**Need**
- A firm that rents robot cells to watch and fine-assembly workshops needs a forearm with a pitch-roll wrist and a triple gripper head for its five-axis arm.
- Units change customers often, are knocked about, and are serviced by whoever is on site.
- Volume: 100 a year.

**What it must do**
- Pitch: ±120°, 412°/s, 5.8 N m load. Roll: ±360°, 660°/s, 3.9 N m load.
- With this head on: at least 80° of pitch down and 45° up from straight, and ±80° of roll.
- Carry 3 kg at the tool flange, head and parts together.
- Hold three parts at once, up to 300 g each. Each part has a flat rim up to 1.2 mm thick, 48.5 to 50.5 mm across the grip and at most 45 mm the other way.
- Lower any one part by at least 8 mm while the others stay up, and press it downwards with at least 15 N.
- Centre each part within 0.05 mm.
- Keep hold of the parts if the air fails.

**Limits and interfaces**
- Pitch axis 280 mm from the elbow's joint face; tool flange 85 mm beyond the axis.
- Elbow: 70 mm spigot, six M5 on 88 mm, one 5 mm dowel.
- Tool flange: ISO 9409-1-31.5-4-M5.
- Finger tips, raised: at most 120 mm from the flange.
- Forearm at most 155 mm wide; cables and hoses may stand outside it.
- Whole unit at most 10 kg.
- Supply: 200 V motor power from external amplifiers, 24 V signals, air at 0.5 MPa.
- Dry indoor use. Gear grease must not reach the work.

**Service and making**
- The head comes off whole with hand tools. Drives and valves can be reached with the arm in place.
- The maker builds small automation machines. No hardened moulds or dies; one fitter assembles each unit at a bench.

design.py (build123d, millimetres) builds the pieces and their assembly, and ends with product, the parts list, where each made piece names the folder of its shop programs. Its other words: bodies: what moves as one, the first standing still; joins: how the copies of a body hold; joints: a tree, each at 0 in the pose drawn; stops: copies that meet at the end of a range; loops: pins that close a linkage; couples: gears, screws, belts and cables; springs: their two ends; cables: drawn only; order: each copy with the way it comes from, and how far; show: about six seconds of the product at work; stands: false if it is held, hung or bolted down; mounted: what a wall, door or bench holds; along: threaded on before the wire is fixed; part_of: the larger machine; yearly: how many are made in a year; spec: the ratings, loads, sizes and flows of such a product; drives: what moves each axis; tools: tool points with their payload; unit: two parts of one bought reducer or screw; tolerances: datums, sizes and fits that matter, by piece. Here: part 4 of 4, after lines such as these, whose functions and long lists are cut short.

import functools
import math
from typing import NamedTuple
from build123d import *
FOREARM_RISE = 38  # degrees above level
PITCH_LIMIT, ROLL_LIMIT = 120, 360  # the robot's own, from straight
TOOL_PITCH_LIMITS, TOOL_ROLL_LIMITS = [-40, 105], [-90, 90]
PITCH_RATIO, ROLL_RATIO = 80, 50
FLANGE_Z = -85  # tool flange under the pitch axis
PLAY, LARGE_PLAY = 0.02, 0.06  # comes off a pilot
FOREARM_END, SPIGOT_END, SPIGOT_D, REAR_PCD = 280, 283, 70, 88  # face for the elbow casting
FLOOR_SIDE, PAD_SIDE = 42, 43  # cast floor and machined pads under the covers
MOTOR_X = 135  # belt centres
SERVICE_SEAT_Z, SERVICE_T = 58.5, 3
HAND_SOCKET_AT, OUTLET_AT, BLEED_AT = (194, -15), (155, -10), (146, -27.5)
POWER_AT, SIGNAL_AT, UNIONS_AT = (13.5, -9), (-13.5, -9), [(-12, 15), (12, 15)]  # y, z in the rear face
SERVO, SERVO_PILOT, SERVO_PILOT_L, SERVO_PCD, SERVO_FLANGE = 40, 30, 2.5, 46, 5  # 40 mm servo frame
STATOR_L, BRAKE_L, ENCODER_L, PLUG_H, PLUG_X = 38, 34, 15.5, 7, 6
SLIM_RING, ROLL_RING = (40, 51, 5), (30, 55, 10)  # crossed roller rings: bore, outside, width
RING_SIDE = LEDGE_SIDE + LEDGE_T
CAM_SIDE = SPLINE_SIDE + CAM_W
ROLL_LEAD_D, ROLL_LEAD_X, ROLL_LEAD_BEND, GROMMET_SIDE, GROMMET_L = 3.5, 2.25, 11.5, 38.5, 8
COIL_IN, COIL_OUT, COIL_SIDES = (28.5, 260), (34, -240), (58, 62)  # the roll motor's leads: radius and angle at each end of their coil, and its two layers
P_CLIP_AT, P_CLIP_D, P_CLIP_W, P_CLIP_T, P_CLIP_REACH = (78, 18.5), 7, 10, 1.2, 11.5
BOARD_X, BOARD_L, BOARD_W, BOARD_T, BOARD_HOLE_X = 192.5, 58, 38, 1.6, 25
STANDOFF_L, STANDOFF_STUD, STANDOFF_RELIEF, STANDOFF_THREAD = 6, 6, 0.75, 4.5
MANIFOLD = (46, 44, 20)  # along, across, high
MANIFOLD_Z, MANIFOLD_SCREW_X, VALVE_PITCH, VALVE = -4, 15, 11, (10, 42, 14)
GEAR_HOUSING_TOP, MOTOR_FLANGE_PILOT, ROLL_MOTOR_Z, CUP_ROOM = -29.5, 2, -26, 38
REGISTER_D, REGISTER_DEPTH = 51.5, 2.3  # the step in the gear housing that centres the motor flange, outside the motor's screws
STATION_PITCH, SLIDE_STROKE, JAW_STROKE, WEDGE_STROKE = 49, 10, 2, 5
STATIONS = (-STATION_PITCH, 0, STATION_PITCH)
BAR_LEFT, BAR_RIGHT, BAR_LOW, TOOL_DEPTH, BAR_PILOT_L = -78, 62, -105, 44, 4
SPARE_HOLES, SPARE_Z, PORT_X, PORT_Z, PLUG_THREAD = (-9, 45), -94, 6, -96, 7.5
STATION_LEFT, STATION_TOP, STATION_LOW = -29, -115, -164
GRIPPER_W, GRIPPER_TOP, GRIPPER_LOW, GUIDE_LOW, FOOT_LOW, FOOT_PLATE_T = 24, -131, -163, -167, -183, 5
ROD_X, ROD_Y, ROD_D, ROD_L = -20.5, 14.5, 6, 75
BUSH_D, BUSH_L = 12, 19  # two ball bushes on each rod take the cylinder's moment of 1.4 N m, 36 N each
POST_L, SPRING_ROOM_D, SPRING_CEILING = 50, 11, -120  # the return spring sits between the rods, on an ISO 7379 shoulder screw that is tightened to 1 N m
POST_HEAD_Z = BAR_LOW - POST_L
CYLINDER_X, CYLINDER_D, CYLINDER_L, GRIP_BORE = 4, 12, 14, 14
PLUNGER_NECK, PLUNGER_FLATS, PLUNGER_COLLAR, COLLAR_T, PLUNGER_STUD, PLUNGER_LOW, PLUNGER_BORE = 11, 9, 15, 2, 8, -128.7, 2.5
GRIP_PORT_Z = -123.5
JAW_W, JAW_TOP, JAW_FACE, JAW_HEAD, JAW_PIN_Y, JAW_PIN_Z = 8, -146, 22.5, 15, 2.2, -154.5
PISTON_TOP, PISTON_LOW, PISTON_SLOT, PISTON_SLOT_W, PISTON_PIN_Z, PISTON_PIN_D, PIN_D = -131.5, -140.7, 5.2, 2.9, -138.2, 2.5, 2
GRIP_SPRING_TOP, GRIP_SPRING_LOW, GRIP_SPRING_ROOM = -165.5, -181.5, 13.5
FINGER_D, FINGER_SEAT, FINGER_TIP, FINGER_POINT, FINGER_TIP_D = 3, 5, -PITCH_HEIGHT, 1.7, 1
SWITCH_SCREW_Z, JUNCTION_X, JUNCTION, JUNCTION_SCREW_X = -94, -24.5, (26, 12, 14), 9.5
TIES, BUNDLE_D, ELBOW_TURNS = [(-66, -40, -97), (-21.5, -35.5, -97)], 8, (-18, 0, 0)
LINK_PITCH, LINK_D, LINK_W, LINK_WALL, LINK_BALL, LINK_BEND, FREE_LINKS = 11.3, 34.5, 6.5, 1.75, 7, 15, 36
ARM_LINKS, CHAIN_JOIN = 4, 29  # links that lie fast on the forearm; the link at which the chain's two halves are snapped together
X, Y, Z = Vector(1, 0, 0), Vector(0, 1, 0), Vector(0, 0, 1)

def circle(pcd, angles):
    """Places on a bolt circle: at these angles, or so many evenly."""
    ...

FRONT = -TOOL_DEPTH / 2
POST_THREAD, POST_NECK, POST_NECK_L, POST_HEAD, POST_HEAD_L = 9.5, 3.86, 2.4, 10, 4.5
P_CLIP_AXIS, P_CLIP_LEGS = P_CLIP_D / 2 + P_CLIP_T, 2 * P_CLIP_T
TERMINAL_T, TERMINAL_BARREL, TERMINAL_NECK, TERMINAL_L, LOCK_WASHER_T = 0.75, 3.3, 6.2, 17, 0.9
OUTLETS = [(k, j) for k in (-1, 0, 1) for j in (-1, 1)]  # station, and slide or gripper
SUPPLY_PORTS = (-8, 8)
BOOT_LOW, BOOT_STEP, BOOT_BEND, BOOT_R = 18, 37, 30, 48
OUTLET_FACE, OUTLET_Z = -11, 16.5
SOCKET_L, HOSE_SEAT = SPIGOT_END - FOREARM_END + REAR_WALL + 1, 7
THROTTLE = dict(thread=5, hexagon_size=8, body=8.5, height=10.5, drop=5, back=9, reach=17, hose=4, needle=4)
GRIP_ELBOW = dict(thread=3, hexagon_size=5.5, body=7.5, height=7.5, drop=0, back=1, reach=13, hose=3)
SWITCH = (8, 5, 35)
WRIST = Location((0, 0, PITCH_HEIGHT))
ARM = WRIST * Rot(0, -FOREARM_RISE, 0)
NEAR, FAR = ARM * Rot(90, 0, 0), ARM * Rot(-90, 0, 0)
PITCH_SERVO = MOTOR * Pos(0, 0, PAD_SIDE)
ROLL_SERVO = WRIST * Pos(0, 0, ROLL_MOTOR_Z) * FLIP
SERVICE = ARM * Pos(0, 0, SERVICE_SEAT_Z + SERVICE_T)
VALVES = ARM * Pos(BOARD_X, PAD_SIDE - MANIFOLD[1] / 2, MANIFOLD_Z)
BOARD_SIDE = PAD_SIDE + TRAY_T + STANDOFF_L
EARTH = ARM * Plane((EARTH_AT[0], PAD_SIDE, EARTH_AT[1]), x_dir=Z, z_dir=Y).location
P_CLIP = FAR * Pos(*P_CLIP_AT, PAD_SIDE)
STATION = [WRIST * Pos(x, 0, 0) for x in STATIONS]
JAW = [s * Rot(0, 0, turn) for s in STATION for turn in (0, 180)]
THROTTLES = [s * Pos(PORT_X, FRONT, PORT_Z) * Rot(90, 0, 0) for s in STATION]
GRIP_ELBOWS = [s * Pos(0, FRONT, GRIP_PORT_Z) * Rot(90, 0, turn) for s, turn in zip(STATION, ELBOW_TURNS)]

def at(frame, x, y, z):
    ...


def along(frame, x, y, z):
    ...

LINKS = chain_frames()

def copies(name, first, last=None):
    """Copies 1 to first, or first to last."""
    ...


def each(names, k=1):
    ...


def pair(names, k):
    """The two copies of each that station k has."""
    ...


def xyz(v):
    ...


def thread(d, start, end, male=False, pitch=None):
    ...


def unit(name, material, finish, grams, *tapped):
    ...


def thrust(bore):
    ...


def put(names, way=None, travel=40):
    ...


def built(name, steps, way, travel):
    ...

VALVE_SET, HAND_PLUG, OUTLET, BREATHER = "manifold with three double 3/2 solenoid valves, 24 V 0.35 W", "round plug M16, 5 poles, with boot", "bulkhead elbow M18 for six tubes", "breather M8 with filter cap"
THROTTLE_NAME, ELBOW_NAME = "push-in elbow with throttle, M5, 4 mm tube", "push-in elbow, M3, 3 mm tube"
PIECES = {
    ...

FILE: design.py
    "Retaining ring": unit("snap ring without lugs, for a 40 mm shaft, 39 x 44 x 0.8", "spring steel", "blackened steel", 2) | {"flexible": True},
    "Cam shim": unit("shim ring 8 x 10 x 0.3", "steel", "steel", 0.06),
    **{f"{place} shim": unit(f"shim ring {size} x 0.2, from a set in steps of 0.02", "steel", "steel", grams) for place, size, grams in (("Seat", "47 x 56", 1.1), ("Hub", "40 x 44", 0.4), ("Nose", "45 x 55", 1.2), ("Flange", "30 x 38", 0.7))},
    "Wave washer": unit("wave washer for a 37 mm bearing, 32 x 36.5 x 0.3, free height 3.8, working height 1.7", "spring steel", "steel", 0.6) | {"flexible": True},
    "Lead grommet": unit("slit cable grommet 16 x 8, for two leads of 3.5 mm, NBR", "rubber NBR", "black rubber", 1.7),
    "Cable bush": unit("nylon snap bush with flange, 16 x 18 x 21", "PA6", "white plastic", 1.4) | {"flexible": True},
    "Lead clip": unit("nylon P-clip 7 mm, 10 wide, M4, black", "PA6", "black plastic", 0.7) | {"flexible": True},
    "Earth terminal": unit("crimp ring terminal M4, red, 0.5-1.5 mm2", "copper, tinned", "tin", 0.64),
    "Earth washer": unit("spring lock washer M4, DIN 127 B, 4.1 x 7.6 x 0.9", "steel", "zinc steel", 0.19),
    "End washer": unit("large washer ISO 7093, M3", "steel", "zinc steel", 0.4),
    "Standoff": unit("male-female hexagon standoff M3 x 6 + 6, 5.5 across flats, brass", "brass", "brass", 1.4, thread(3, (0, 0, -STANDOFF_RELIEF), (0, 0, -STANDOFF_STUD), True), thread(3, (0, 0, STANDOFF_L), (0, 0, STANDOFF_L - STANDOFF_THREAD))),
    "Valve manifold": unit(VALVE_SET, "aluminium", "aluminium", 85, *[thread(3, (way * MANIFOLD_SCREW_X, MANIFOLD[1] / 2, 0), (way * MANIFOLD_SCREW_X, MANIFOLD[1] / 2 - 8, 0)) for way in (-1, 1)]),
    "Solenoid valve": unit(VALVE_SET, "PBT-GF30", "#d9d9d4 plastic", 22),
    "Hand socket": unit("round panel socket M16, 5 poles", "brass", "nickel", 18, thread(16, (0, 0, 0), (0, 0, -9), True), thread(14, (0, 0, 12), (0, 0, 5), True, 1)),
    "Socket nut": unit("panel nut M16 x 1.5", "brass", "nickel", 3, thread(16, (0, 0, -SERVICE_T), (0, 0, -SERVICE_T - 3))),
    "Hand plug": unit(HAND_PLUG, "brass", "nickel", 14, thread(14, (0, 0, 5), (0, 0, 12), False, 1)),
    "Plug boot": unit(HAND_PLUG, "TPU", "black plastic", 5),
    "Tube outlet": unit(OUTLET, "brass", "nickel", 24, thread(18, (0, 0, 0), (0, 0, -10), True, 1)),
    "Outlet elbow": unit(OUTLET, "PBT-GF30", "#b4bcbc plastic", 5),
    "Outlet nut": unit("panel nut M18 x 1", "brass", "nickel", 3, thread(18, (0, 0, -SERVICE_T), (0, 0, -SERVICE_T - 3), False, 1)),
    "Breather": unit(BREATHER, "brass", "nickel", 4, thread(8, (0, 0, 0), (0, 0, -8), True, 1)),
    "Breather cap": unit(BREATHER, "PA6", "#c3c6c0 plastic", 0.5),
    "Breather nut": unit("panel nut M8 x 1", "brass", "nickel", 1, thread(8, (0, 0, -SERVICE_T), (0, 0, -SERVICE_T - 3), False, 1)),
    "Power socket": unit("keyed round socket with square flange, 8 poles and earth, 250 V 5 A", "brass", "nickel", 22),
    "Signal socket": unit("keyed round socket with square flange, 32 poles, 60 V 1 A", "brass", "nickel", 22),
    "Hose union": unit("bulkhead push-in union M12, 6 mm tube", "brass", "nickel", 10, thread(12, (0, 0, 0), (0, 0, -SOCKET_L), True)),
    "Throttle stud": unit(THROTTLE_NAME, "brass", "nickel", 2, thread(5, (0, 0, 0), (0, 0, -3.5), True)),
    "Throttle body": unit(THROTTLE_NAME, "PBT-GF30", "#b9a36e plastic", 3),
    "Elbow stud": unit(ELBOW_NAME, "brass", "nickel", 0.7, thread(3, (0, 0, 0), (0, 0, -3.5), True)),
    "Elbow body": unit(ELBOW_NAME, "PBT-GF30", "black plastic", 1),
    "Guide rod": unit("linear shaft 6 h6 x 75, hardened and ground", "bearing steel", "ground steel", 16.6),
    "Spring post": unit("shoulder screw 6 x 50, M5, ISO 7379, 12.9", "alloy steel 12.9", "ground steel", 15, thread(5, (0, 0, -POST_L - POST_NECK_L), (0, 0, -POST_L - POST_THREAD), True)),
    "Jaw pin": unit("hardened dowel pin 2 m6 x 5, steel, ISO 8734", "bearing steel", "ground steel", 0.12),
    "Guide bush": unit("linear ball bush 6 x 12 x 19, standard, 206 N", "bearing steel", "ground steel", 8),
    "Stop sleeve": unit("spacer sleeve 6.2 x 8 x 25", "brass", "brass", 4.2),
    "Slide switch": unit("magnetic position switch, 24 V, PNP, with lead", "PBT-GF30", "black plastic", 3),
    "Junction box": unit("sensor junction box, 3 ports, 24 V", "PBT-GF30", "black plastic", 7),
    "Cable tie": unit("cable tie 2.5 x 100, nylon, 80 N", "PA6", "white plastic", 0.3) | {"flexible": True},
    "Chain clamp": unit("snap-lock clip with foot, for three-axis cable chain, size 30", "PA6-GF30", "black plastic", 27),
    "Chain link": unit("link of three-axis cable chain, size 30", "PA6-GF30", "black plastic", 2.8),
}

THREE = (1, 2, 3)
FREE = range(ARM_LINKS + 1, ARM_LINKS + FREE_LINKS + 1)
BODIES = {
    "forearm": ["Forearm-1"],
    "wrist": each("Wrist body, Pitch hub, Pitch flexspline, Cup washer, Pilot bearing, Pitch roller inner, Hollow pivot, Cable bush, Stop pin, Pivot bearing inner, Cap gasket, Rear cap, Test plug, Roll nose, Roll seal, "
                  "Roll roller ring, Gear housing, Roll circular spline, Motor flange, Roll motor, Roll brake, Roll encoder, Hub shim, Retaining ring, Pivot dowel, Lead grommet, Nose shim, Nose seal, Motor shaft seal, Motor flange seal") + ["Grease plug-2"]
    + copies("Pitch cup screw", 6) + copies("Hub screw", 12) + copies("Cap screw", 4) + copies("Nose screw", 4) + copies("Nose dowel", 2) + copies("Roll spline screw", 6) + copies("Cartridge screw", 6) + copies("Roll motor screw", 2),
    "pitch input": each("Input shaft, Gear pulley, Cam shim, Pitch wave generator, Cam screw, Input bearing inner, Pilot bearing inner") + copies("Gear pulley screw", 2),
    "pitch rotor": each("Pitch rotor, Motor pulley, Pulley screw"),
    "roll rotor": each("Roll rotor, Roll wave generator, End washer, End screw") + ["Cam screw-2"],
    "tool": each("Tool flange, Roll roller inner, Flange shim, Clamp ring, Roll flexspline, Tool bar, Bar dowel, Junction box") + ["Cup washer-2", "Chain clamp-2"] + copies("Roll cup screw", 6) + copies("Bar screw", 4)
    + [c for k in THREE for c in each("Air plug, Plunger, Plunger seal, Throttle stud, Throttle body, Slide switch, Switch screw, Spring post, Stop sleeve, Slide spring", k) + pair("Guide rod", k)]
    + pair("Junction screw, Cable tie", 1) + copies("Clamp screw", 3, 4) + copies("Chain link", FREE.stop, len(LINKS)),
    **{f"station {k}": each("Station body, Magnet, Elbow stud, Elbow body, Gripper body, Face seal, Guide plate, Foot block, Foot plate, Grip spring", k)
       + pair("Guide bush, Gripper screw, Foot screw, Gripper dowel, Guide dowel, Foot dowel", k) + pair("Guide bush", k + 3) for k in THREE},
    **{f"wedge {k}": each("Piston, Piston seal, Wedge, Piston pin", k) for k in THREE},
    **{f"jaw {k}": each("Jaw, Jaw pin, Finger strip, Strip dowel, Strip screw, Finger", k) for k in range(1, 7)},
    **{f"link {k}": [f"Chain link-{k}"] for k in FREE},
}

JOINS = [
    ["Pitch seal-1", "Bearing housing-1", "press"], ["Roll seal-1", "Roll nose-1", "press"], ["Pilot bearing-1", "Cup washer-1", "press"],
    ["Input bearing-1", "Input cap-1", "press"], ["Input seal-1", "Input cap-1", "press"], ["Pivot seal-1", "Pivot housing-1", "press"], ["Pivot bearing inner-1", "Hollow pivot-1", "press"],
    ["Stop pin-1", "Hollow pivot-1", "press"], ["Cable bush-1", "Hollow pivot-1", "snap"], ["Bar dowel-1", "Tool flange-1", "press"], ["Retaining ring-1", "Pitch hub-1", "snap"], ["Chain link-1", "Chain link-2", "snap"],
    ["Pivot dowel-1", "Hollow pivot-1", "press"], ["Housing dowel-1", "Pivot housing-1", "press"], ["Lead grommet-1", "Cable bush-1", "press"],
    *[[f"Stop pad-{k}", "Pivot housing-1", "glue"] for k in (1, 2)], *[[f"Nose dowel-{k}", "Roll nose-1", "press"] for k in (1, 2)],
    *[[bush, f"Station body-{k}", "glue"] for k in THREE for bush in pair("Guide bush", k) + pair("Guide bush", k + 3)], *[[*each("Magnet, Station body", k), "glue"] for k in THREE],
    *[[*each("Piston pin, Piston", k), "press"] for k in THREE], *[[rod, "Tool bar-1", "press"] for rod in copies("Guide rod", 6)],
    *[[dowel, f"{seat}-{k}", "press"] for k in THREE for names, seat in (("Gripper dowel, Guide dowel", "Gripper body"), ("Foot dowel", "Foot plate")) for dowel in pair(names, k)],
    *[[*each(names, k), "press"] for k in THREE for names in ("Throttle body, Throttle stud", "Elbow body, Elbow stud")],  # as sold, each swivels stiffly on a seal
    *[[f"Chain link-{k}", f"Chain clamp-{n}", "clamp"] for n, held in ((1, range(2, FREE.start)), (2, range(FREE.stop, len(LINKS) + 1))) for k in held],
    *[[*each(names, k), "press"] for k in range(1, 7) for names in ("Jaw pin, Jaw", "Strip dowel, Jaw", "Finger, Finger strip")],
]

BENT = 90 - FOREARM_RISE
CENTRE, REAR, TOP = xyz(WRIST.position), along(ARM, 1, 0, 0), along(ARM, 0, 0, 1)


def link_body(k):
    return f"link {k}" if k in FREE else "forearm" if k < FREE.start else "tool"


def chain_ball(k):
    return {"type": "ball", "at": xyz(LINKS[k - 1].position), "axis": xyz(along(LINKS[k - 1], 0, 0, 1))}


# Pitch and roll have the robot's own ranges. With this head fitted the controller stops them at their tool limits: inside these the chain keeps slack and bends 15 degrees a link at most,
# and the head clears the forearm. Beyond them the head stop holds the wrist at a pitch of -47; without it the bar meets the forearm at -59, the chain's clamps meet at 122, and the chain draws taut at a roll of -140 or 215, at 95 with the wrist bent far down
JOINTS = [
    {"name": "pitch", "type": "hinge", "on": "forearm", "moves": "wrist", "at": CENTRE, "axis": [0, 1, 0], "range": [BENT - PITCH_LIMIT, BENT + PITCH_LIMIT], "tool_limits": TOOL_PITCH_LIMITS},
    {"name": "roll", "type": "hinge", "on": "wrist", "moves": "tool", "at": xyz(at(WRIST, 0, 0, FLANGE_Z)), "axis": [0, 0, 1], "range": [-ROLL_LIMIT, ROLL_LIMIT], "tool_limits": TOOL_ROLL_LIMITS},
    {"name": "pitch input", "type": "hinge", "on": "forearm", "moves": "pitch input", "at": xyz(at(NEAR, 0, 0, CAM_SIDE)), "axis": [0, 1, 0]},
    {"name": "pitch rotor", "type": "hinge", "on": "forearm", "moves": "pitch rotor", "at": xyz(PITCH_SERVO.position), "axis": [0, 1, 0]},
    {"name": "roll rotor", "type": "hinge", "on": "wrist", "moves": "roll rotor", "at": xyz(ROLL_SERVO.position), "axis": [0, 0, 1]},
    *[{"name": f"slide {k}", "type": "slide", "on": "tool", "moves": f"station {k}", "at": xyz(at(s, ROD_X, 0, STATION_TOP - BUSH_L)), "axis": [0, 0, -1], "range": [0, SLIDE_STROKE]} for k, s in zip(THREE, STATION)],
    *[{"name": f"grip {k}", "type": "slide", "on": f"station {k}", "moves": f"wedge {k}", "at": xyz(at(s, 0, 0, PISTON_PIN_Z)), "axis": [0, 0, -1], "range": [0, WEDGE_STROKE]} for k, s in zip(THREE, STATION)],
    *[{"name": f"jaw {k + 1}", "type": "slide", "on": f"station {k // 2 + 1}", "moves": f"jaw {k + 1}", "at": xyz(at(f, 0, -JAW_HEAD, JAW_PIN_Z)), "axis": xyz(along(f, 0, -1, 0)), "range": [0, JAW_STROKE]} for k, f in enumerate(JAW)],
    *[{"name": f"chain {k}", "on": link_body(on), "moves": link_body(k), **chain_ball(max(k, on)), "range": [-LINK_BEND, LINK_BEND]}
      for k, on in [(k, k - 1) for k in FREE if k < CHAIN_JOIN] + [(k, k + 1) for k in FREE[::-1] if k >= CHAIN_JOIN]],
]


# ---------------------------------------------------------------- Leads and tubes
def run(body, frame, *points):
    """Points of a lead on one body: (x, y, z), or with its heading (x, y, z, dx, dy, dz)."""
    return [(body, at(frame, *p[:3]), along(frame, *p[3:]) if p[3:] else None) for p in points]


def lead(d, finish, *runs):
    way = [p for r in runs for p in r]
    heading = lambda k: (way[k][1] - way[k - 1][1]).normalized() + (way[k + 1][1] - way[k][1]).normalized()
    return {"d": d, "finish": finish, "through": [[body, xyz(p), xyz((heading(k) if to is None else to).normalized())] for k, (body, p, to) in enumerate(way)]}


def in_chain(r, angle, first=1):
    """Through one chamber of every link."""
    (x, y), = circle(2 * r, [angle])
    return [p for k, f in enumerate(LINKS, 1) if k >= first for p in run(link_body(k), f, (x, y, LINK_PITCH / 2, 0, 0, 1))]


def pitch_lead(x, y, socket, z):
    return run("forearm", ARM, (MOTOR_X + x, 48, -8, 0, 0, -1), (MOTOR_X + x, 48, -15, 0, 0, -1), (MOTOR_X + x, 34, -29, 0, -1, 0), (MOTOR_X + x + 20, y, z, 1, 0, 0), (215, y, z, 1, 0, 0), (SOCKET_IN, *socket, 1, 0, 0))


def lead_coil(side, steps=11):
    """A flat coil under the far cover, which winds and unwinds like a clock spring: over the whole pitch range the lead bends, and is not twisted."""
    turns = [[a + (b - a) * k / steps for a, b in zip(COIL_IN, COIL_OUT)] for k in range(steps + 1)]
    return [p for k, (r, angle) in enumerate(turns) for p in run("wrist" if 2 * k < steps else "forearm", FAR * Rot(0, 0, angle), (r, 0, side, 0, -1, 0))]


def roll_lead(way, y, socket):
    """Held on the wrist by the grommet, and on the forearm by the clip."""
    x, bend, layer, clipped = way * ROLL_LEAD_X, ROLL_LEAD_BEND, COIL_SIDES[way > 0], P_CLIP_AXIS + way * ROLL_LEAD_D / 2
    return (run("wrist", WRIST, (way * PLUG_X, 8, 32.5 + BRAKE_L, 0, 1, 0.3), (way * 3, 23.5, 22 + BRAKE_L, 0, 0, -1), (way * 3, 23.5, 22, -0.12 * way, 0, -1), (x, 23, bend, 0, 0, -1), (x, 23 + bend, 0, 0, 1, 0),
                (x, layer - bend, 0, 0, 1, 0), (x, layer, bend, 0, 0, 1))
            + lead_coil(layer) + run("forearm", P_CLIP, *[(u, P_CLIP_REACH, clipped, 1, 0, 0) for u in (-P_CLIP_W / 2, P_CLIP_W / 2, 26)])
            + run("forearm", ARM, (118 + x, 33, -29, 0, -1, 0), (142, y, -42, 1, 0, 0), (215, y, -42, 1, 0, 0), (SOCKET_IN, *socket, 1, 0, 0)))


SOCKET_IN, JACK_SIDE, JACK_Z = SPIGOT_END - SOCKET_L, BOARD_SIDE + BOARD_T + 2.5, BOARD_W / 2
BASE_JACK_X, HAND_JACK_X = 9, -13
BLACK, BLUE, WHITE, GREY = "black plastic", "#7fa9d6 plastic", "#ece9df plastic", "#4a4648 plastic"
OUTLET_SPOTS = circle(11, 6)
SLIDE_TUBES = [(10.5, angle) for angle in (26, 0, -26)]
GRIP_TUBES = [(11.5, angle) for angle in (80, 97, 114)]
SIGNAL_LEAD = (10.5, 148)
FACE_X, FACE_Z = OUTLET_AT[0] + OUTLET_FACE, SERVICE_SEAT_Z + SERVICE_T + OUTLET_Z
TIE_A, TIE_B = TIES
SLEEVE_START = (-101, -35, -87, 1, -0.7, -0.45)
SIGNAL_END = run("tool", WRIST, (-89, -28, -90, 0, 0, -1), (-89, -12, -106, 0, 1, 0), (-89, 12, -106, 0, 1, 0), (-70, 31, -99.5, 1, 0, 0), (JUNCTION_X - JUNCTION[0] / 2, 31, -99.5, 1, 0, 0))
SLIDE_WAYS = [
    [(-95, -29, -88), (-76, -32.5, -99, 1, 0, -0.25)],
    [(*SLEEVE_START[:2], SLEEVE_START[2] - 2, *SLEEVE_START[3:]), *[(TIE_A[0] + x, TIE_A[1], TIE_A[2] - 2, 1, 0, 0) for x in (-3, 3)], (-43, -39.5, -99), (TIE_B[0], TIE_B[1], TIE_B[2] - 2, 1, 0.1, -0.05)],
    [(*SLEEVE_START[:2], SLEEVE_START[2] + 2, *SLEEVE_START[3:]), *[(TIE_A[0] + x, TIE_A[1], TIE_A[2] + 2, 1, 0, 0) for x in (-3, 3)], (-43, -39.5, -95), (TIE_B[0], TIE_B[1], TIE_B[2] + 2, 1, 0, 0), (6, -39.5, -96, 1, 0, -0.1)],
]
GRIP_WAYS = [[(-86, -26, -92), (-77, -27, -111)], [(-82, -26, -88), (-64, -27, -109), (-42, -32, -116)], [(-79, -27, -86), (-63, -31, -108), (-38, -36, -114.5), (0, -36, -121.5)]]

# Supply rails, all but the air from the controller through the two rear sockets:
# - motor power, three phases up to 200 V, 0.9 A rated and 3.2 A peak, from one servo amplifier for each motor; leads of 0.3 mm2, the roll motor's of 0.2, power socket 5 A a pin.
#   The amplifiers limit the current; fuses and mains switch are in the controller. Its two-channel stop circuit opens the amplifiers' contactors and drops the brakes.
# - earth, 1 mm2, from the power socket to a screw of its own in the forearm; each motor's power lead has an earth core, and the roll motor's earths the wrist.
# - brakes, 24 V 0.3 A each, from the controller's brake output, in the motors' power leads; they share two poles of the power socket.
# - encoders, 5 V 0.1 A each with the base's backup battery, to the amplifiers' serial inputs, through the signal socket.
# - hand, 24 V, fused 0.5 A on the hand board: six sinking outputs switch the valves' coils (15 mA each), three inputs read the slide switches through the hand socket and junction box.
# - air, 0.5 MPa: supply and exhaust hose to the manifold; a black tube to each slide, a blue tube to each gripper.
CABLES = [
    lead(4, "#e07b20 plastic", pitch_lead(PLUG_X, 18, (POWER_AT[0] + 3, POWER_AT[1]), -40)),
    lead(4, "#3d8b4a plastic", pitch_lead(-PLUG_X, 12, (SIGNAL_AT[0] + 3.5, SIGNAL_AT[1] + 2), -36)),
    lead(ROLL_LEAD_D, "#e07b20 plastic", roll_lead(1, 5, (POWER_AT[0] - 3, POWER_AT[1]))),
    lead(ROLL_LEAD_D, "#3d8b4a plastic", roll_lead(-1, -8, (SIGNAL_AT[0], SIGNAL_AT[1] - 4))),
    lead(2.5, "#9cb82e plastic", run("forearm", ARM, (SOCKET_IN, POWER_AT[0], POWER_AT[1] + 4, -1, 0, 0), (215, 26, -36, -1, 0, 0), (178, 26, -36, -1, 0, 0), (164, 26.5, -24, -0.3, 0, 1), (160, 35.5, -14.5, -0.2, 1, 0)),
         run("forearm", EARTH, *[(x, 0, TERMINAL_BARREL / 2, -1, 0, 0) for x in (TERMINAL_L, TERMINAL_L - 5)])),  # earth
    lead(4, GREY, run("forearm", ARM, (BOARD_X + BASE_JACK_X, JACK_SIDE, JACK_Z, 0, 0, 1), (BOARD_X + BASE_JACK_X, JACK_SIDE - 13, JACK_Z + 13, 0, -1, 0), (207, 8, 31), (226, -22, 16), (SOCKET_IN, SIGNAL_AT[0] - 3.5, SIGNAL_AT[1] + 2, 1, 0, 0))),
    lead(3, GREY, run("forearm", ARM, (BOARD_X + HAND_JACK_X, JACK_SIDE, JACK_Z, 0, 0, 1), (BOARD_X + HAND_JACK_X, JACK_SIDE - 11, JACK_Z + 11, 0, -1, 0), (190, 2, 34, 0.25, -1, 0), (*HAND_SOCKET_AT, FACE_Z - OUTLET_Z - 13, 0, 0, 1))),
    *[lead(2, "red plastic", run("forearm", ARM, (x, JACK_SIDE, -JACK_Z, 0, 0, -1), (x, JACK_SIDE - 7, -JACK_Z - 7, 0, -1, 0), (x, PAD_SIDE - 2, -JACK_Z - 7, 0, -1, 0))) for x in (BOARD_X + k * VALVE_PITCH for k in (-1, 0, 1))],
    *[lead(6, BLUE, run("forearm", ARM, (SOCKET_IN + HOSE_SEAT - 1, *union, -1, 0, 0), (SOCKET_IN, *union, -1, 0, 0)), run("forearm", VALVES, (MANIFOLD[0] / 2 + 3, port, 0, -1, 0, 0))) for union, port in zip(UNIONS_AT, SUPPLY_PORTS)],
    *[lead(3.5 - j / 2, BLUE if j > 0 else BLACK, run("forearm", VALVES, (k * VALVE_PITCH, j * VALVE_PITCH / 2 - 10, MANIFOLD[2] / 2 + 3, 0, 0, 1)), run("forearm", SERVICE, (OUTLET_AT[0] + x, OUTLET_AT[1] + y, -10, 0, 0, 1)))
      for (k, j), (x, y) in zip(OUTLETS, (OUTLET_SPOTS[n] for n in (3, 2, 4, 1, 5, 0)))],
    lead(4.5, WHITE, run("forearm", SERVICE * Pos(*HAND_SOCKET_AT, BOOT_STEP) * Pos(BOOT_R, 0, 0) * Rot(0, BOOT_BEND, 0), (-BOOT_R, 0, 0, 0, 0, 1)),
         run("forearm", WRIST, (73, -17, 243), (56, -19, 252, -1, 0, 0), (38, -20, 241), (31, -20, 216, 0, 0, -1), (36, -20, 186), (45, -20, 161, 0, 0, -1)), in_chain(*SIGNAL_LEAD), SIGNAL_END),
    lead(5.2, BLACK, in_chain(*SIGNAL_LEAD, first=FREE.stop), SIGNAL_END),  # sleeve on the white cable's end
    *[lead(4, BLACK, run("forearm", ARM, (FACE_X, OUTLET_AT[1] + 3.5 - 4.5 * (2 - k), FACE_Z - 3, -1, 0, 0)), in_chain(*SLIDE_TUBES[k]), run("tool", WRIST, *SLIDE_WAYS[k]),
           run("tool", THROTTLES[k], (-THROTTLE["reach"], -THROTTLE["drop"], THROTTLE["height"], 1, 0, 0), (7 - THROTTLE["reach"], -THROTTLE["drop"], THROTTLE["height"], 1, 0, 0))) for k in range(3)],
    lead(BUNDLE_D + 0.2, GREY, run("tool", WRIST, SLEEVE_START, (TIE_A[0] - 3, *TIE_A[1:], 1, 0, 0))),  # sleeve on two black tubes
    *[lead(3, BLUE, run("forearm", ARM, (FACE_X, OUTLET_AT[1] - 8 + 2 * k, FACE_Z + 1 + 1.5 * k, -1, -0.5, 0.3)), in_chain(*GRIP_TUBES[k]), run("tool", WRIST, *GRIP_WAYS[k]),
           run(f"station {k + 1}", GRIP_ELBOWS[k], (-GRIP_ELBOW["reach"], 0, GRIP_ELBOW["height"], 1, 0, 0), (7 - GRIP_ELBOW["reach"], 0, GRIP_ELBOW["height"], 1, 0, 0))) for k in range(3)],
    *[lead(2, BLACK, run("tool", WRIST, (x, SWITCH[1] - FRONT, BAR_LOW, 0, 1, 0), ((x + JUNCTION_X + port) / 2, y, -102, JUNCTION_X - x, 0, 0), (JUNCTION_X + port, JUNCTION[1] - FRONT, -100, 0, -1, 0)))
      for x, port, y in zip(STATIONS, (-8, 8, 0), (42, 42, 52))],
]


# ---------------------------------------------------------------- Order of assembly
def station_steps(k):
    jaws = (2 * k - 1, 2 * k)
    gripper = built(f"gripper {k}", [put(f"Gripper body-{k}"), put(pair("Gripper dowel", k), Z), put(pair("Guide dowel", k), -Z), put(f"Face seal-{k}", Z)], -Z, 60)
    return [
        *built(f"station {k}", [put(f"Station body-{k}"), put(pair("Guide bush", k), Z, 50), put(pair("Guide bush", k + 3), Z), put(f"Magnet-{k}", Y), put(each("Elbow stud, Elbow body", k), -Y), *gripper, put(pair("Gripper screw", k), Z)], -Z, 60),
        put(f"Stop sleeve-{k}", -Z), put(f"Slide spring-{k}", -Z, 50), put(f"Spring post-{k}", -Z, 80),
        *[{"group": f"jaw {j}", "steps": [put(f"Jaw-{j}"), put(f"Jaw pin-{j}", along(JAW[j - 1], -1, 0, 0)), put(f"Strip dowel-{j}", along(JAW[j - 1], 0, -1, 0))]} for j in jaws],
        *built(f"wedge {k}", [put(f"Wedge-{k}"), put(f"Piston-{k}", Z), put(f"Piston pin-{k}", X), put(f"Piston seal-{k}", Z), *[put(f"@jaw {j}", along(JAW[j - 1], 1, 0, 0)) for j in jaws]], -Z, 50),
    ]


def foot_steps(k):
    fingers = [built(f"finger {j}", [put(f"Finger strip-{j}"), put(f"Finger-{j}", -Z)], along(JAW[j - 1], 0, -1, 0), 40) + [put(f"Strip screw-{j}", along(JAW[j - 1], 0, -1, 0))] for j in (2 * k - 1, 2 * k)]
    plate = built(f"foot plate {k}", [put(f"Foot plate-{k}"), put(pair("Foot dowel", k), Z)], -Z, 40)
    return [*[put(c, -Z) for c in each("Guide plate, Grip spring, Foot block", k)], *plate, put(pair("Foot screw", k), -Z), *fingers[0], *fingers[1]]


ORDER = [
    # Each rear socket comes with its leads on, and these end in plugs that pass through its hole
    put("Forearm-1"), put(each("Power socket, Signal socket") + copies("Hose union", 2), REAR), put(copies("Socket screw", 8), REAR),
    *built("wrist", [put("Wrist body-1"), put("Test plug-1", -X)], -REAR, 160),
    put("Pitch hub-1", -Y, 60), put(copies("Hub screw", 6), -Y, 60),
    *built("pivot", [put("Hollow pivot-1"), put(each("Stop pin, Pivot dowel, Cable bush"), Y)], Y, 60), put(copies("Hub screw", 7, 12), Y, 60),
    *built("pivot housing", [put("Pivot housing-1"), put(copies("Stop pad", 2) + each("Housing dowel, Wave washer"), -Y), put(each("Pivot bearing, Pivot bearing inner"), -Y), put("Pivot seal-1", -Y)], Y, 50),
    put(copies("Housing screw", 9, 16), Y), put("Head stop-1", Y),  # the bearing's inner ring is first pressed home with a sleeve, through the housing's mouth
    *built("bearing housing", [put("Bearing housing-1"), put("Pitch seal-1", Y)], -Y, 50), put(each("Pitch roller ring, Pitch roller inner"), -Y),
    *[put(c, -Y) for c in each("Hub shim, Retaining ring, Seat shim, Housing seal, Gear seat")], put(copies("Housing screw", 8), -Y),
    put("Pitch flexspline-1", -Y, 50), *built("pilot", [put("Cup washer-1"), put(each("Pilot bearing, Pilot bearing inner"), -Y)], -Y, 50), put(copies("Pitch cup screw", 6), -Y, 50),
    put("Spline seal-1", -Y), put("Pitch circular spline-1", -Y),
    *built("input", [put("Input shaft-1"), put("Pitch wave generator-1", -Y), put("Cam screw-1", REAR), put("Cam shim-1", -Y)], -Y, 50),
    *built("input cap", [put("Input cap-1"), put(each("Input bearing, Input bearing inner"), Y), put(each("Input seal, Grease plug"), -Y), put("Spline seal-2", Y)], -Y, 40), put(copies("Pitch spline screw", 6), -Y),
    put("Gear pulley-1", -Y), put("Gear pulley screw-1", REAR), put("Gear pulley screw-2", TOP),
    *built("pitch servo", [put(each("Pitch motor, Pitch brake, Pitch encoder, Pitch rotor")), put("Motor plate-1", -Y), put(copies("Pitch motor screw", 2), Y, 100), put("Motor pulley-1", -Y), put("Pulley screw-1", -REAR)], -Y, 130),
    put(copies("Plate washer", 2), -Y), put(copies("Plate screw", 2), -Y),
    {"put": ["Belt-1"], "in_place": "wound"},  # it is slipped over the pulleys with the motor slid forward
    {"group": "tensioner", "steps": [put("Tension bracket-1"), put("Tension bolt-1", REAR), put("Tension nut-1", -REAR)]}, {"put": ["@tensioner"], "path": [xyz(REAR * 9), [0, -40, 0]]}, put(copies("Bracket screw", 2), -Y),
    {"group": "roll servo", "steps": [put(each("Roll motor, Roll brake, Roll encoder, Roll rotor, Motor shaft seal")), put("Motor flange seal-1", -Z), put("Motor flange-1", -Z), put(copies("Roll motor screw", 2), Z, 100),
                                      put("Roll wave generator-1", -Z), put("Cam screw-2", X), put("End washer-1", -Z), put("End screw-1", -Z)]},
    {"group": "flange", "steps": [put("Tool flange-1"), put("Bar dowel-1", -Z)]},  # the m6 dowel is driven home in the flange's H7 hole
    # The roll motor's leads are led through the pivot and out of the empty wrist's foot, and plugged in there; as the cartridge goes in, their slack is drawn back to make the coil
    *built("roll cartridge", [put("Roll nose-1"), put(copies("Nose dowel", 2), Z), put("Roll seal-1", Z), put(each("Roll roller ring, Roll roller inner"), Z), put("@flange", -Z), put(each("Flange shim, Nose shim"), Z),
                              put("Clamp ring-1", Z), put("Roll flexspline-1", Z), put("Cup washer-2", Z), put(copies("Roll cup screw", 6), Z),
                              *built("gear housing", [put("Gear housing-1"), put("Nose seal-1", -Z), put("Grease plug-2", -Y)], Z, 40),
                              put("Roll circular spline-1", Z), put(copies("Roll spline screw", 6), Z), put("@roll servo", Z), put(copies("Cartridge screw", 6), Z, 140)], -Z, 160),
    put(copies("Nose screw", 4), -Z), *[{"put": [c], "path": [[0, 0, 5], [-70, 0, 0]]} for c in each("Cap gasket, Rear cap")], put(copies("Cap screw", 4), Z),
    *[put(c, Y) for c in each("Lead grommet, Lead clip, Clip washer, Clip screw, Earth terminal, Earth washer, Earth screw")],
    *built("valves", [put("Valve tray-1"), put(["Valve manifold-1", *copies("Solenoid valve", 3)], -Y), put(pair("Manifold screw, Standoff", 1), Y), put("Hand board-1", Y), put(copies("Board screw", 2), Y)], Y, 80), put(copies("Tray screw", 4), Y),
    put("Service gasket-1", TOP),
    *built("service plate", [put("Service plate-1"), put("Hand socket-1", TOP), put(each("Tube outlet, Outlet elbow"), TOP), put(each("Breather, Breather cap"), TOP), put(each("Socket nut, Outlet nut, Breather nut"), -TOP)], TOP, 40),
    put(copies("Service screw", 4), TOP),
    *[step for k, way in ((1, -Y), (2, Y)) for step in (put(f"Cover gasket-{k}", way), put(f"Side cover-{k}", way), put(copies("Cover screw", 5 * k - 4, 5 * k), way))],
    # The head is built and leak-tested on the bench, with its four screws captive above the middle station
    *built("head", [put("Tool bar-1"), put(copies("Air plug", 3), Z), put(copies("Plunger", 3), -Z), put(copies("Plunger seal", 3), -Z), put(copies("Guide rod", 6), -Z),
                    *[put(each("Throttle stud, Throttle body", k), -Y) for k in THREE], put(["Junction box-1", *copies("Slide switch", 3)], Y), put(copies("Switch screw", 3) + copies("Junction screw", 2), Y),
                    put(copies("Bar screw", 4), -Z), *[step for k in THREE for step in station_steps(k)], *[step for k in THREE for step in foot_steps(k)]], -Z, 40),
    put("Chain clamp-1", TOP), put(copies("Clamp screw", 2), TOP), put("Chain clamp-2", -X), put(copies("Clamp screw", 3, 4), -X),
    *[{"put": [c], "in_place": "threaded"} for c in copies("Chain link", 2, len(LINKS))], put("Chain link-1", along(LINKS[0], 0, 0, -1), 8),  # the links are snapped together, and the chain is pressed into its clips
    {"put": copies("Cable tie", 2), "in_place": "tied"}, put(each("Hand plug, Plug boot"), TOP),
]

product = {
    "name": "Robot forearm with pitch-roll wrist and triple gripper head",
    "yearly": 100,
    "part_of": "five-axis articulated robot",
    "stands": False,
    "mounted": ["Forearm-1"],
    "pieces": PIECES,
    "bodies": BODIES,
    "joins": JOINS,
    "joints": JOINTS,
    "stops": [stop for k in THREE for stop in (
        {"joint": f"slide {k}", "at": 0, "between": each("Station body, Plunger", k)}, {"joint": f"slide {k}", "at": SLIDE_STROKE, "between": each("Station body, Stop sleeve", k)},
        {"joint": f"grip {k}", "at": 0, "between": pair("Jaw", k)}, {"joint": f"grip {k}", "at": WEDGE_STROKE, "between": each("Wedge, Guide plate", k)})],
    "loops": [
        *[{"between": [f"wedge {k // 2 + 1}", f"jaw {k + 1}"], "type": "slot", "at": xyz(at(f, 0, -JAW_PIN_Y, JAW_PIN_Z)), "axis": [1, 0, 0], "along": xyz(along(f, 0, -JAW_STROKE, WEDGE_STROKE).normalized())} for k, f in enumerate(JAW)],
        {"between": [link_body(CHAIN_JOIN - 1), link_body(CHAIN_JOIN)], **chain_ball(CHAIN_JOIN)},
    ],
    "couples": [
        {"follows": "pitch input", "drive": "pitch", "ratio": -PITCH_RATIO, "between": each("Pitch wave generator, Pitch flexspline"), "unit": True},
        {"follows": "pitch rotor", "drive": "pitch input", "between": each("Motor pulley, Gear pulley"), "belt": "Belt-1"},
        {"follows": "roll rotor", "drive": "roll", "ratio": -ROLL_RATIO, "between": each("Roll wave generator, Roll flexspline"), "unit": True},
    ],
    "springs": [
        *[{"copy": f"Slide spring-{k}", "from": ["tool", xyz(at(s, ROD_X, 0, POST_HEAD_Z))], "to": [f"station {k}", xyz(at(s, ROD_X, 0, SPRING_CEILING))]} for k, s in zip(THREE, STATION)],
        *[{"copy": f"Grip spring-{k}", "from": [f"station {k}", xyz(at(s, 0, 0, GRIP_SPRING_LOW))], "to": [f"wedge {k}", xyz(at(s, 0, 0, GRIP_SPRING_TOP))]} for k, s in zip(THREE, STATION)],
    ],
    "drives": [
        {"joint": "pitch", "by": each("Pitch motor, Pitch rotor"), "rated": 7.8, "peak": 23, "speed": 412, "brake": True},
        {"joint": "roll", "by": each("Roll motor, Roll rotor"), "rated": 5.4, "peak": 18, "speed": 660, "brake": True},
        # The cylinders' bare thrust; their springs take 23 to 47 N of it, and alone give the way back
        *[{"joint": f"slide {k}", "by": each("Plunger, Station body", k), **thrust(CYLINDER_D), "speed": 100} for k in THREE],
        *[{"joint": f"grip {k}", "by": each("Gripper body, Piston", k), **thrust(GRIP_BORE), "speed": 50} for k in THREE],
    ],
    "tools": [{"on": "Tool flange-1", "at": xyz(at(WRIST, 0, 0, FLANGE_Z)), "payload_kg": 3}, *[{"on": f"Foot plate-{k}", "at": xyz(at(s, 0, 0, FINGER_TIP)), "payload_kg": 0.3} for k, s in zip(THREE, STATION)]],
    "tolerances": {
        # A slim roller ring takes its seat's size, so a press fit would preload its rollers: shoulder, shim and snap ring hold it
        "Pitch hub": {"features": [{"at": [SLIM_RING[0] / 2, 0, RING_SIDE + SLIM_RING[2] / 2], "size": "h6"}]},
        # These fits alone centre the roll motor's cam in its gear
        "Gear housing": {"features": [{"at": [REGISTER_D / 2, 0, GEAR_HOUSING_TOP - MOTOR_FLANGE_PILOT / 2], "size": "H6"}]},
        "Motor flange": {"features": [{"at": [(REGISTER_D - PLAY) / 2, 0, GEAR_HOUSING_TOP - MOTOR_FLANGE_PILOT / 2], "size": "js6"}, {"at": [SERVO_PILOT / 2, 0, GEAR_HOUSING_TOP], "size": "H6"}]},
    },
    "cables": CABLES,
    "order": ORDER,
    "show": [
        {"move": {"slide 1": SLIDE_STROKE, "grip 1": WEDGE_STROKE}, "seconds": 0.6}, {"move": {"grip 1": 0}, "seconds": 0.3}, {"move": {"slide 1": 0}, "seconds": 0.4},
        {"move": {"pitch": 24, "roll": 50}, "seconds": 1.5},
        {"move": {"slide 2": SLIDE_STROKE, "grip 2": WEDGE_STROKE, "slide 3": SLIDE_STROKE, "grip 3": WEDGE_STROKE}, "seconds": 0.6}, {"move": {"grip 2": 0, "grip 3": 0}, "seconds": 0.3},
        {"move": {"slide 2": 0, "slide 3": 0}, "seconds": 0.4}, {"move": {"pitch": 0, "roll": 0}, "seconds": 1.5},
    ],
    "spec": {
        "grams": 7500,
        "volts": 200,  # the motors'; brake, valves and switches run on 24
        "mates": [["Tool flange-1", "PCD 31.5"]],
        "loads": [{"joint": "pitch", "newton_metres": 5.8}, {"joint": "roll", "newton_metres": 3.9}],
        "flows": [
            *[{"of": "air", "bar": 5, "in": xyz(at(s, PORT_X, FRONT + 6, PORT_Z)), "out": xyz(at(s, CYLINDER_X, 0, PLUNGER_LOW + 0.5)), "bore": 2} for s in STATION],
            *[{"of": "air", "bar": 5, "in": xyz(at(s, 0, FRONT + 6, GRIP_PORT_Z)), "out": xyz(at(s, 0, 0, GRIPPER_TOP - 0.25)), "bore": 0.8} for s in STATION],
        ],
    },
}
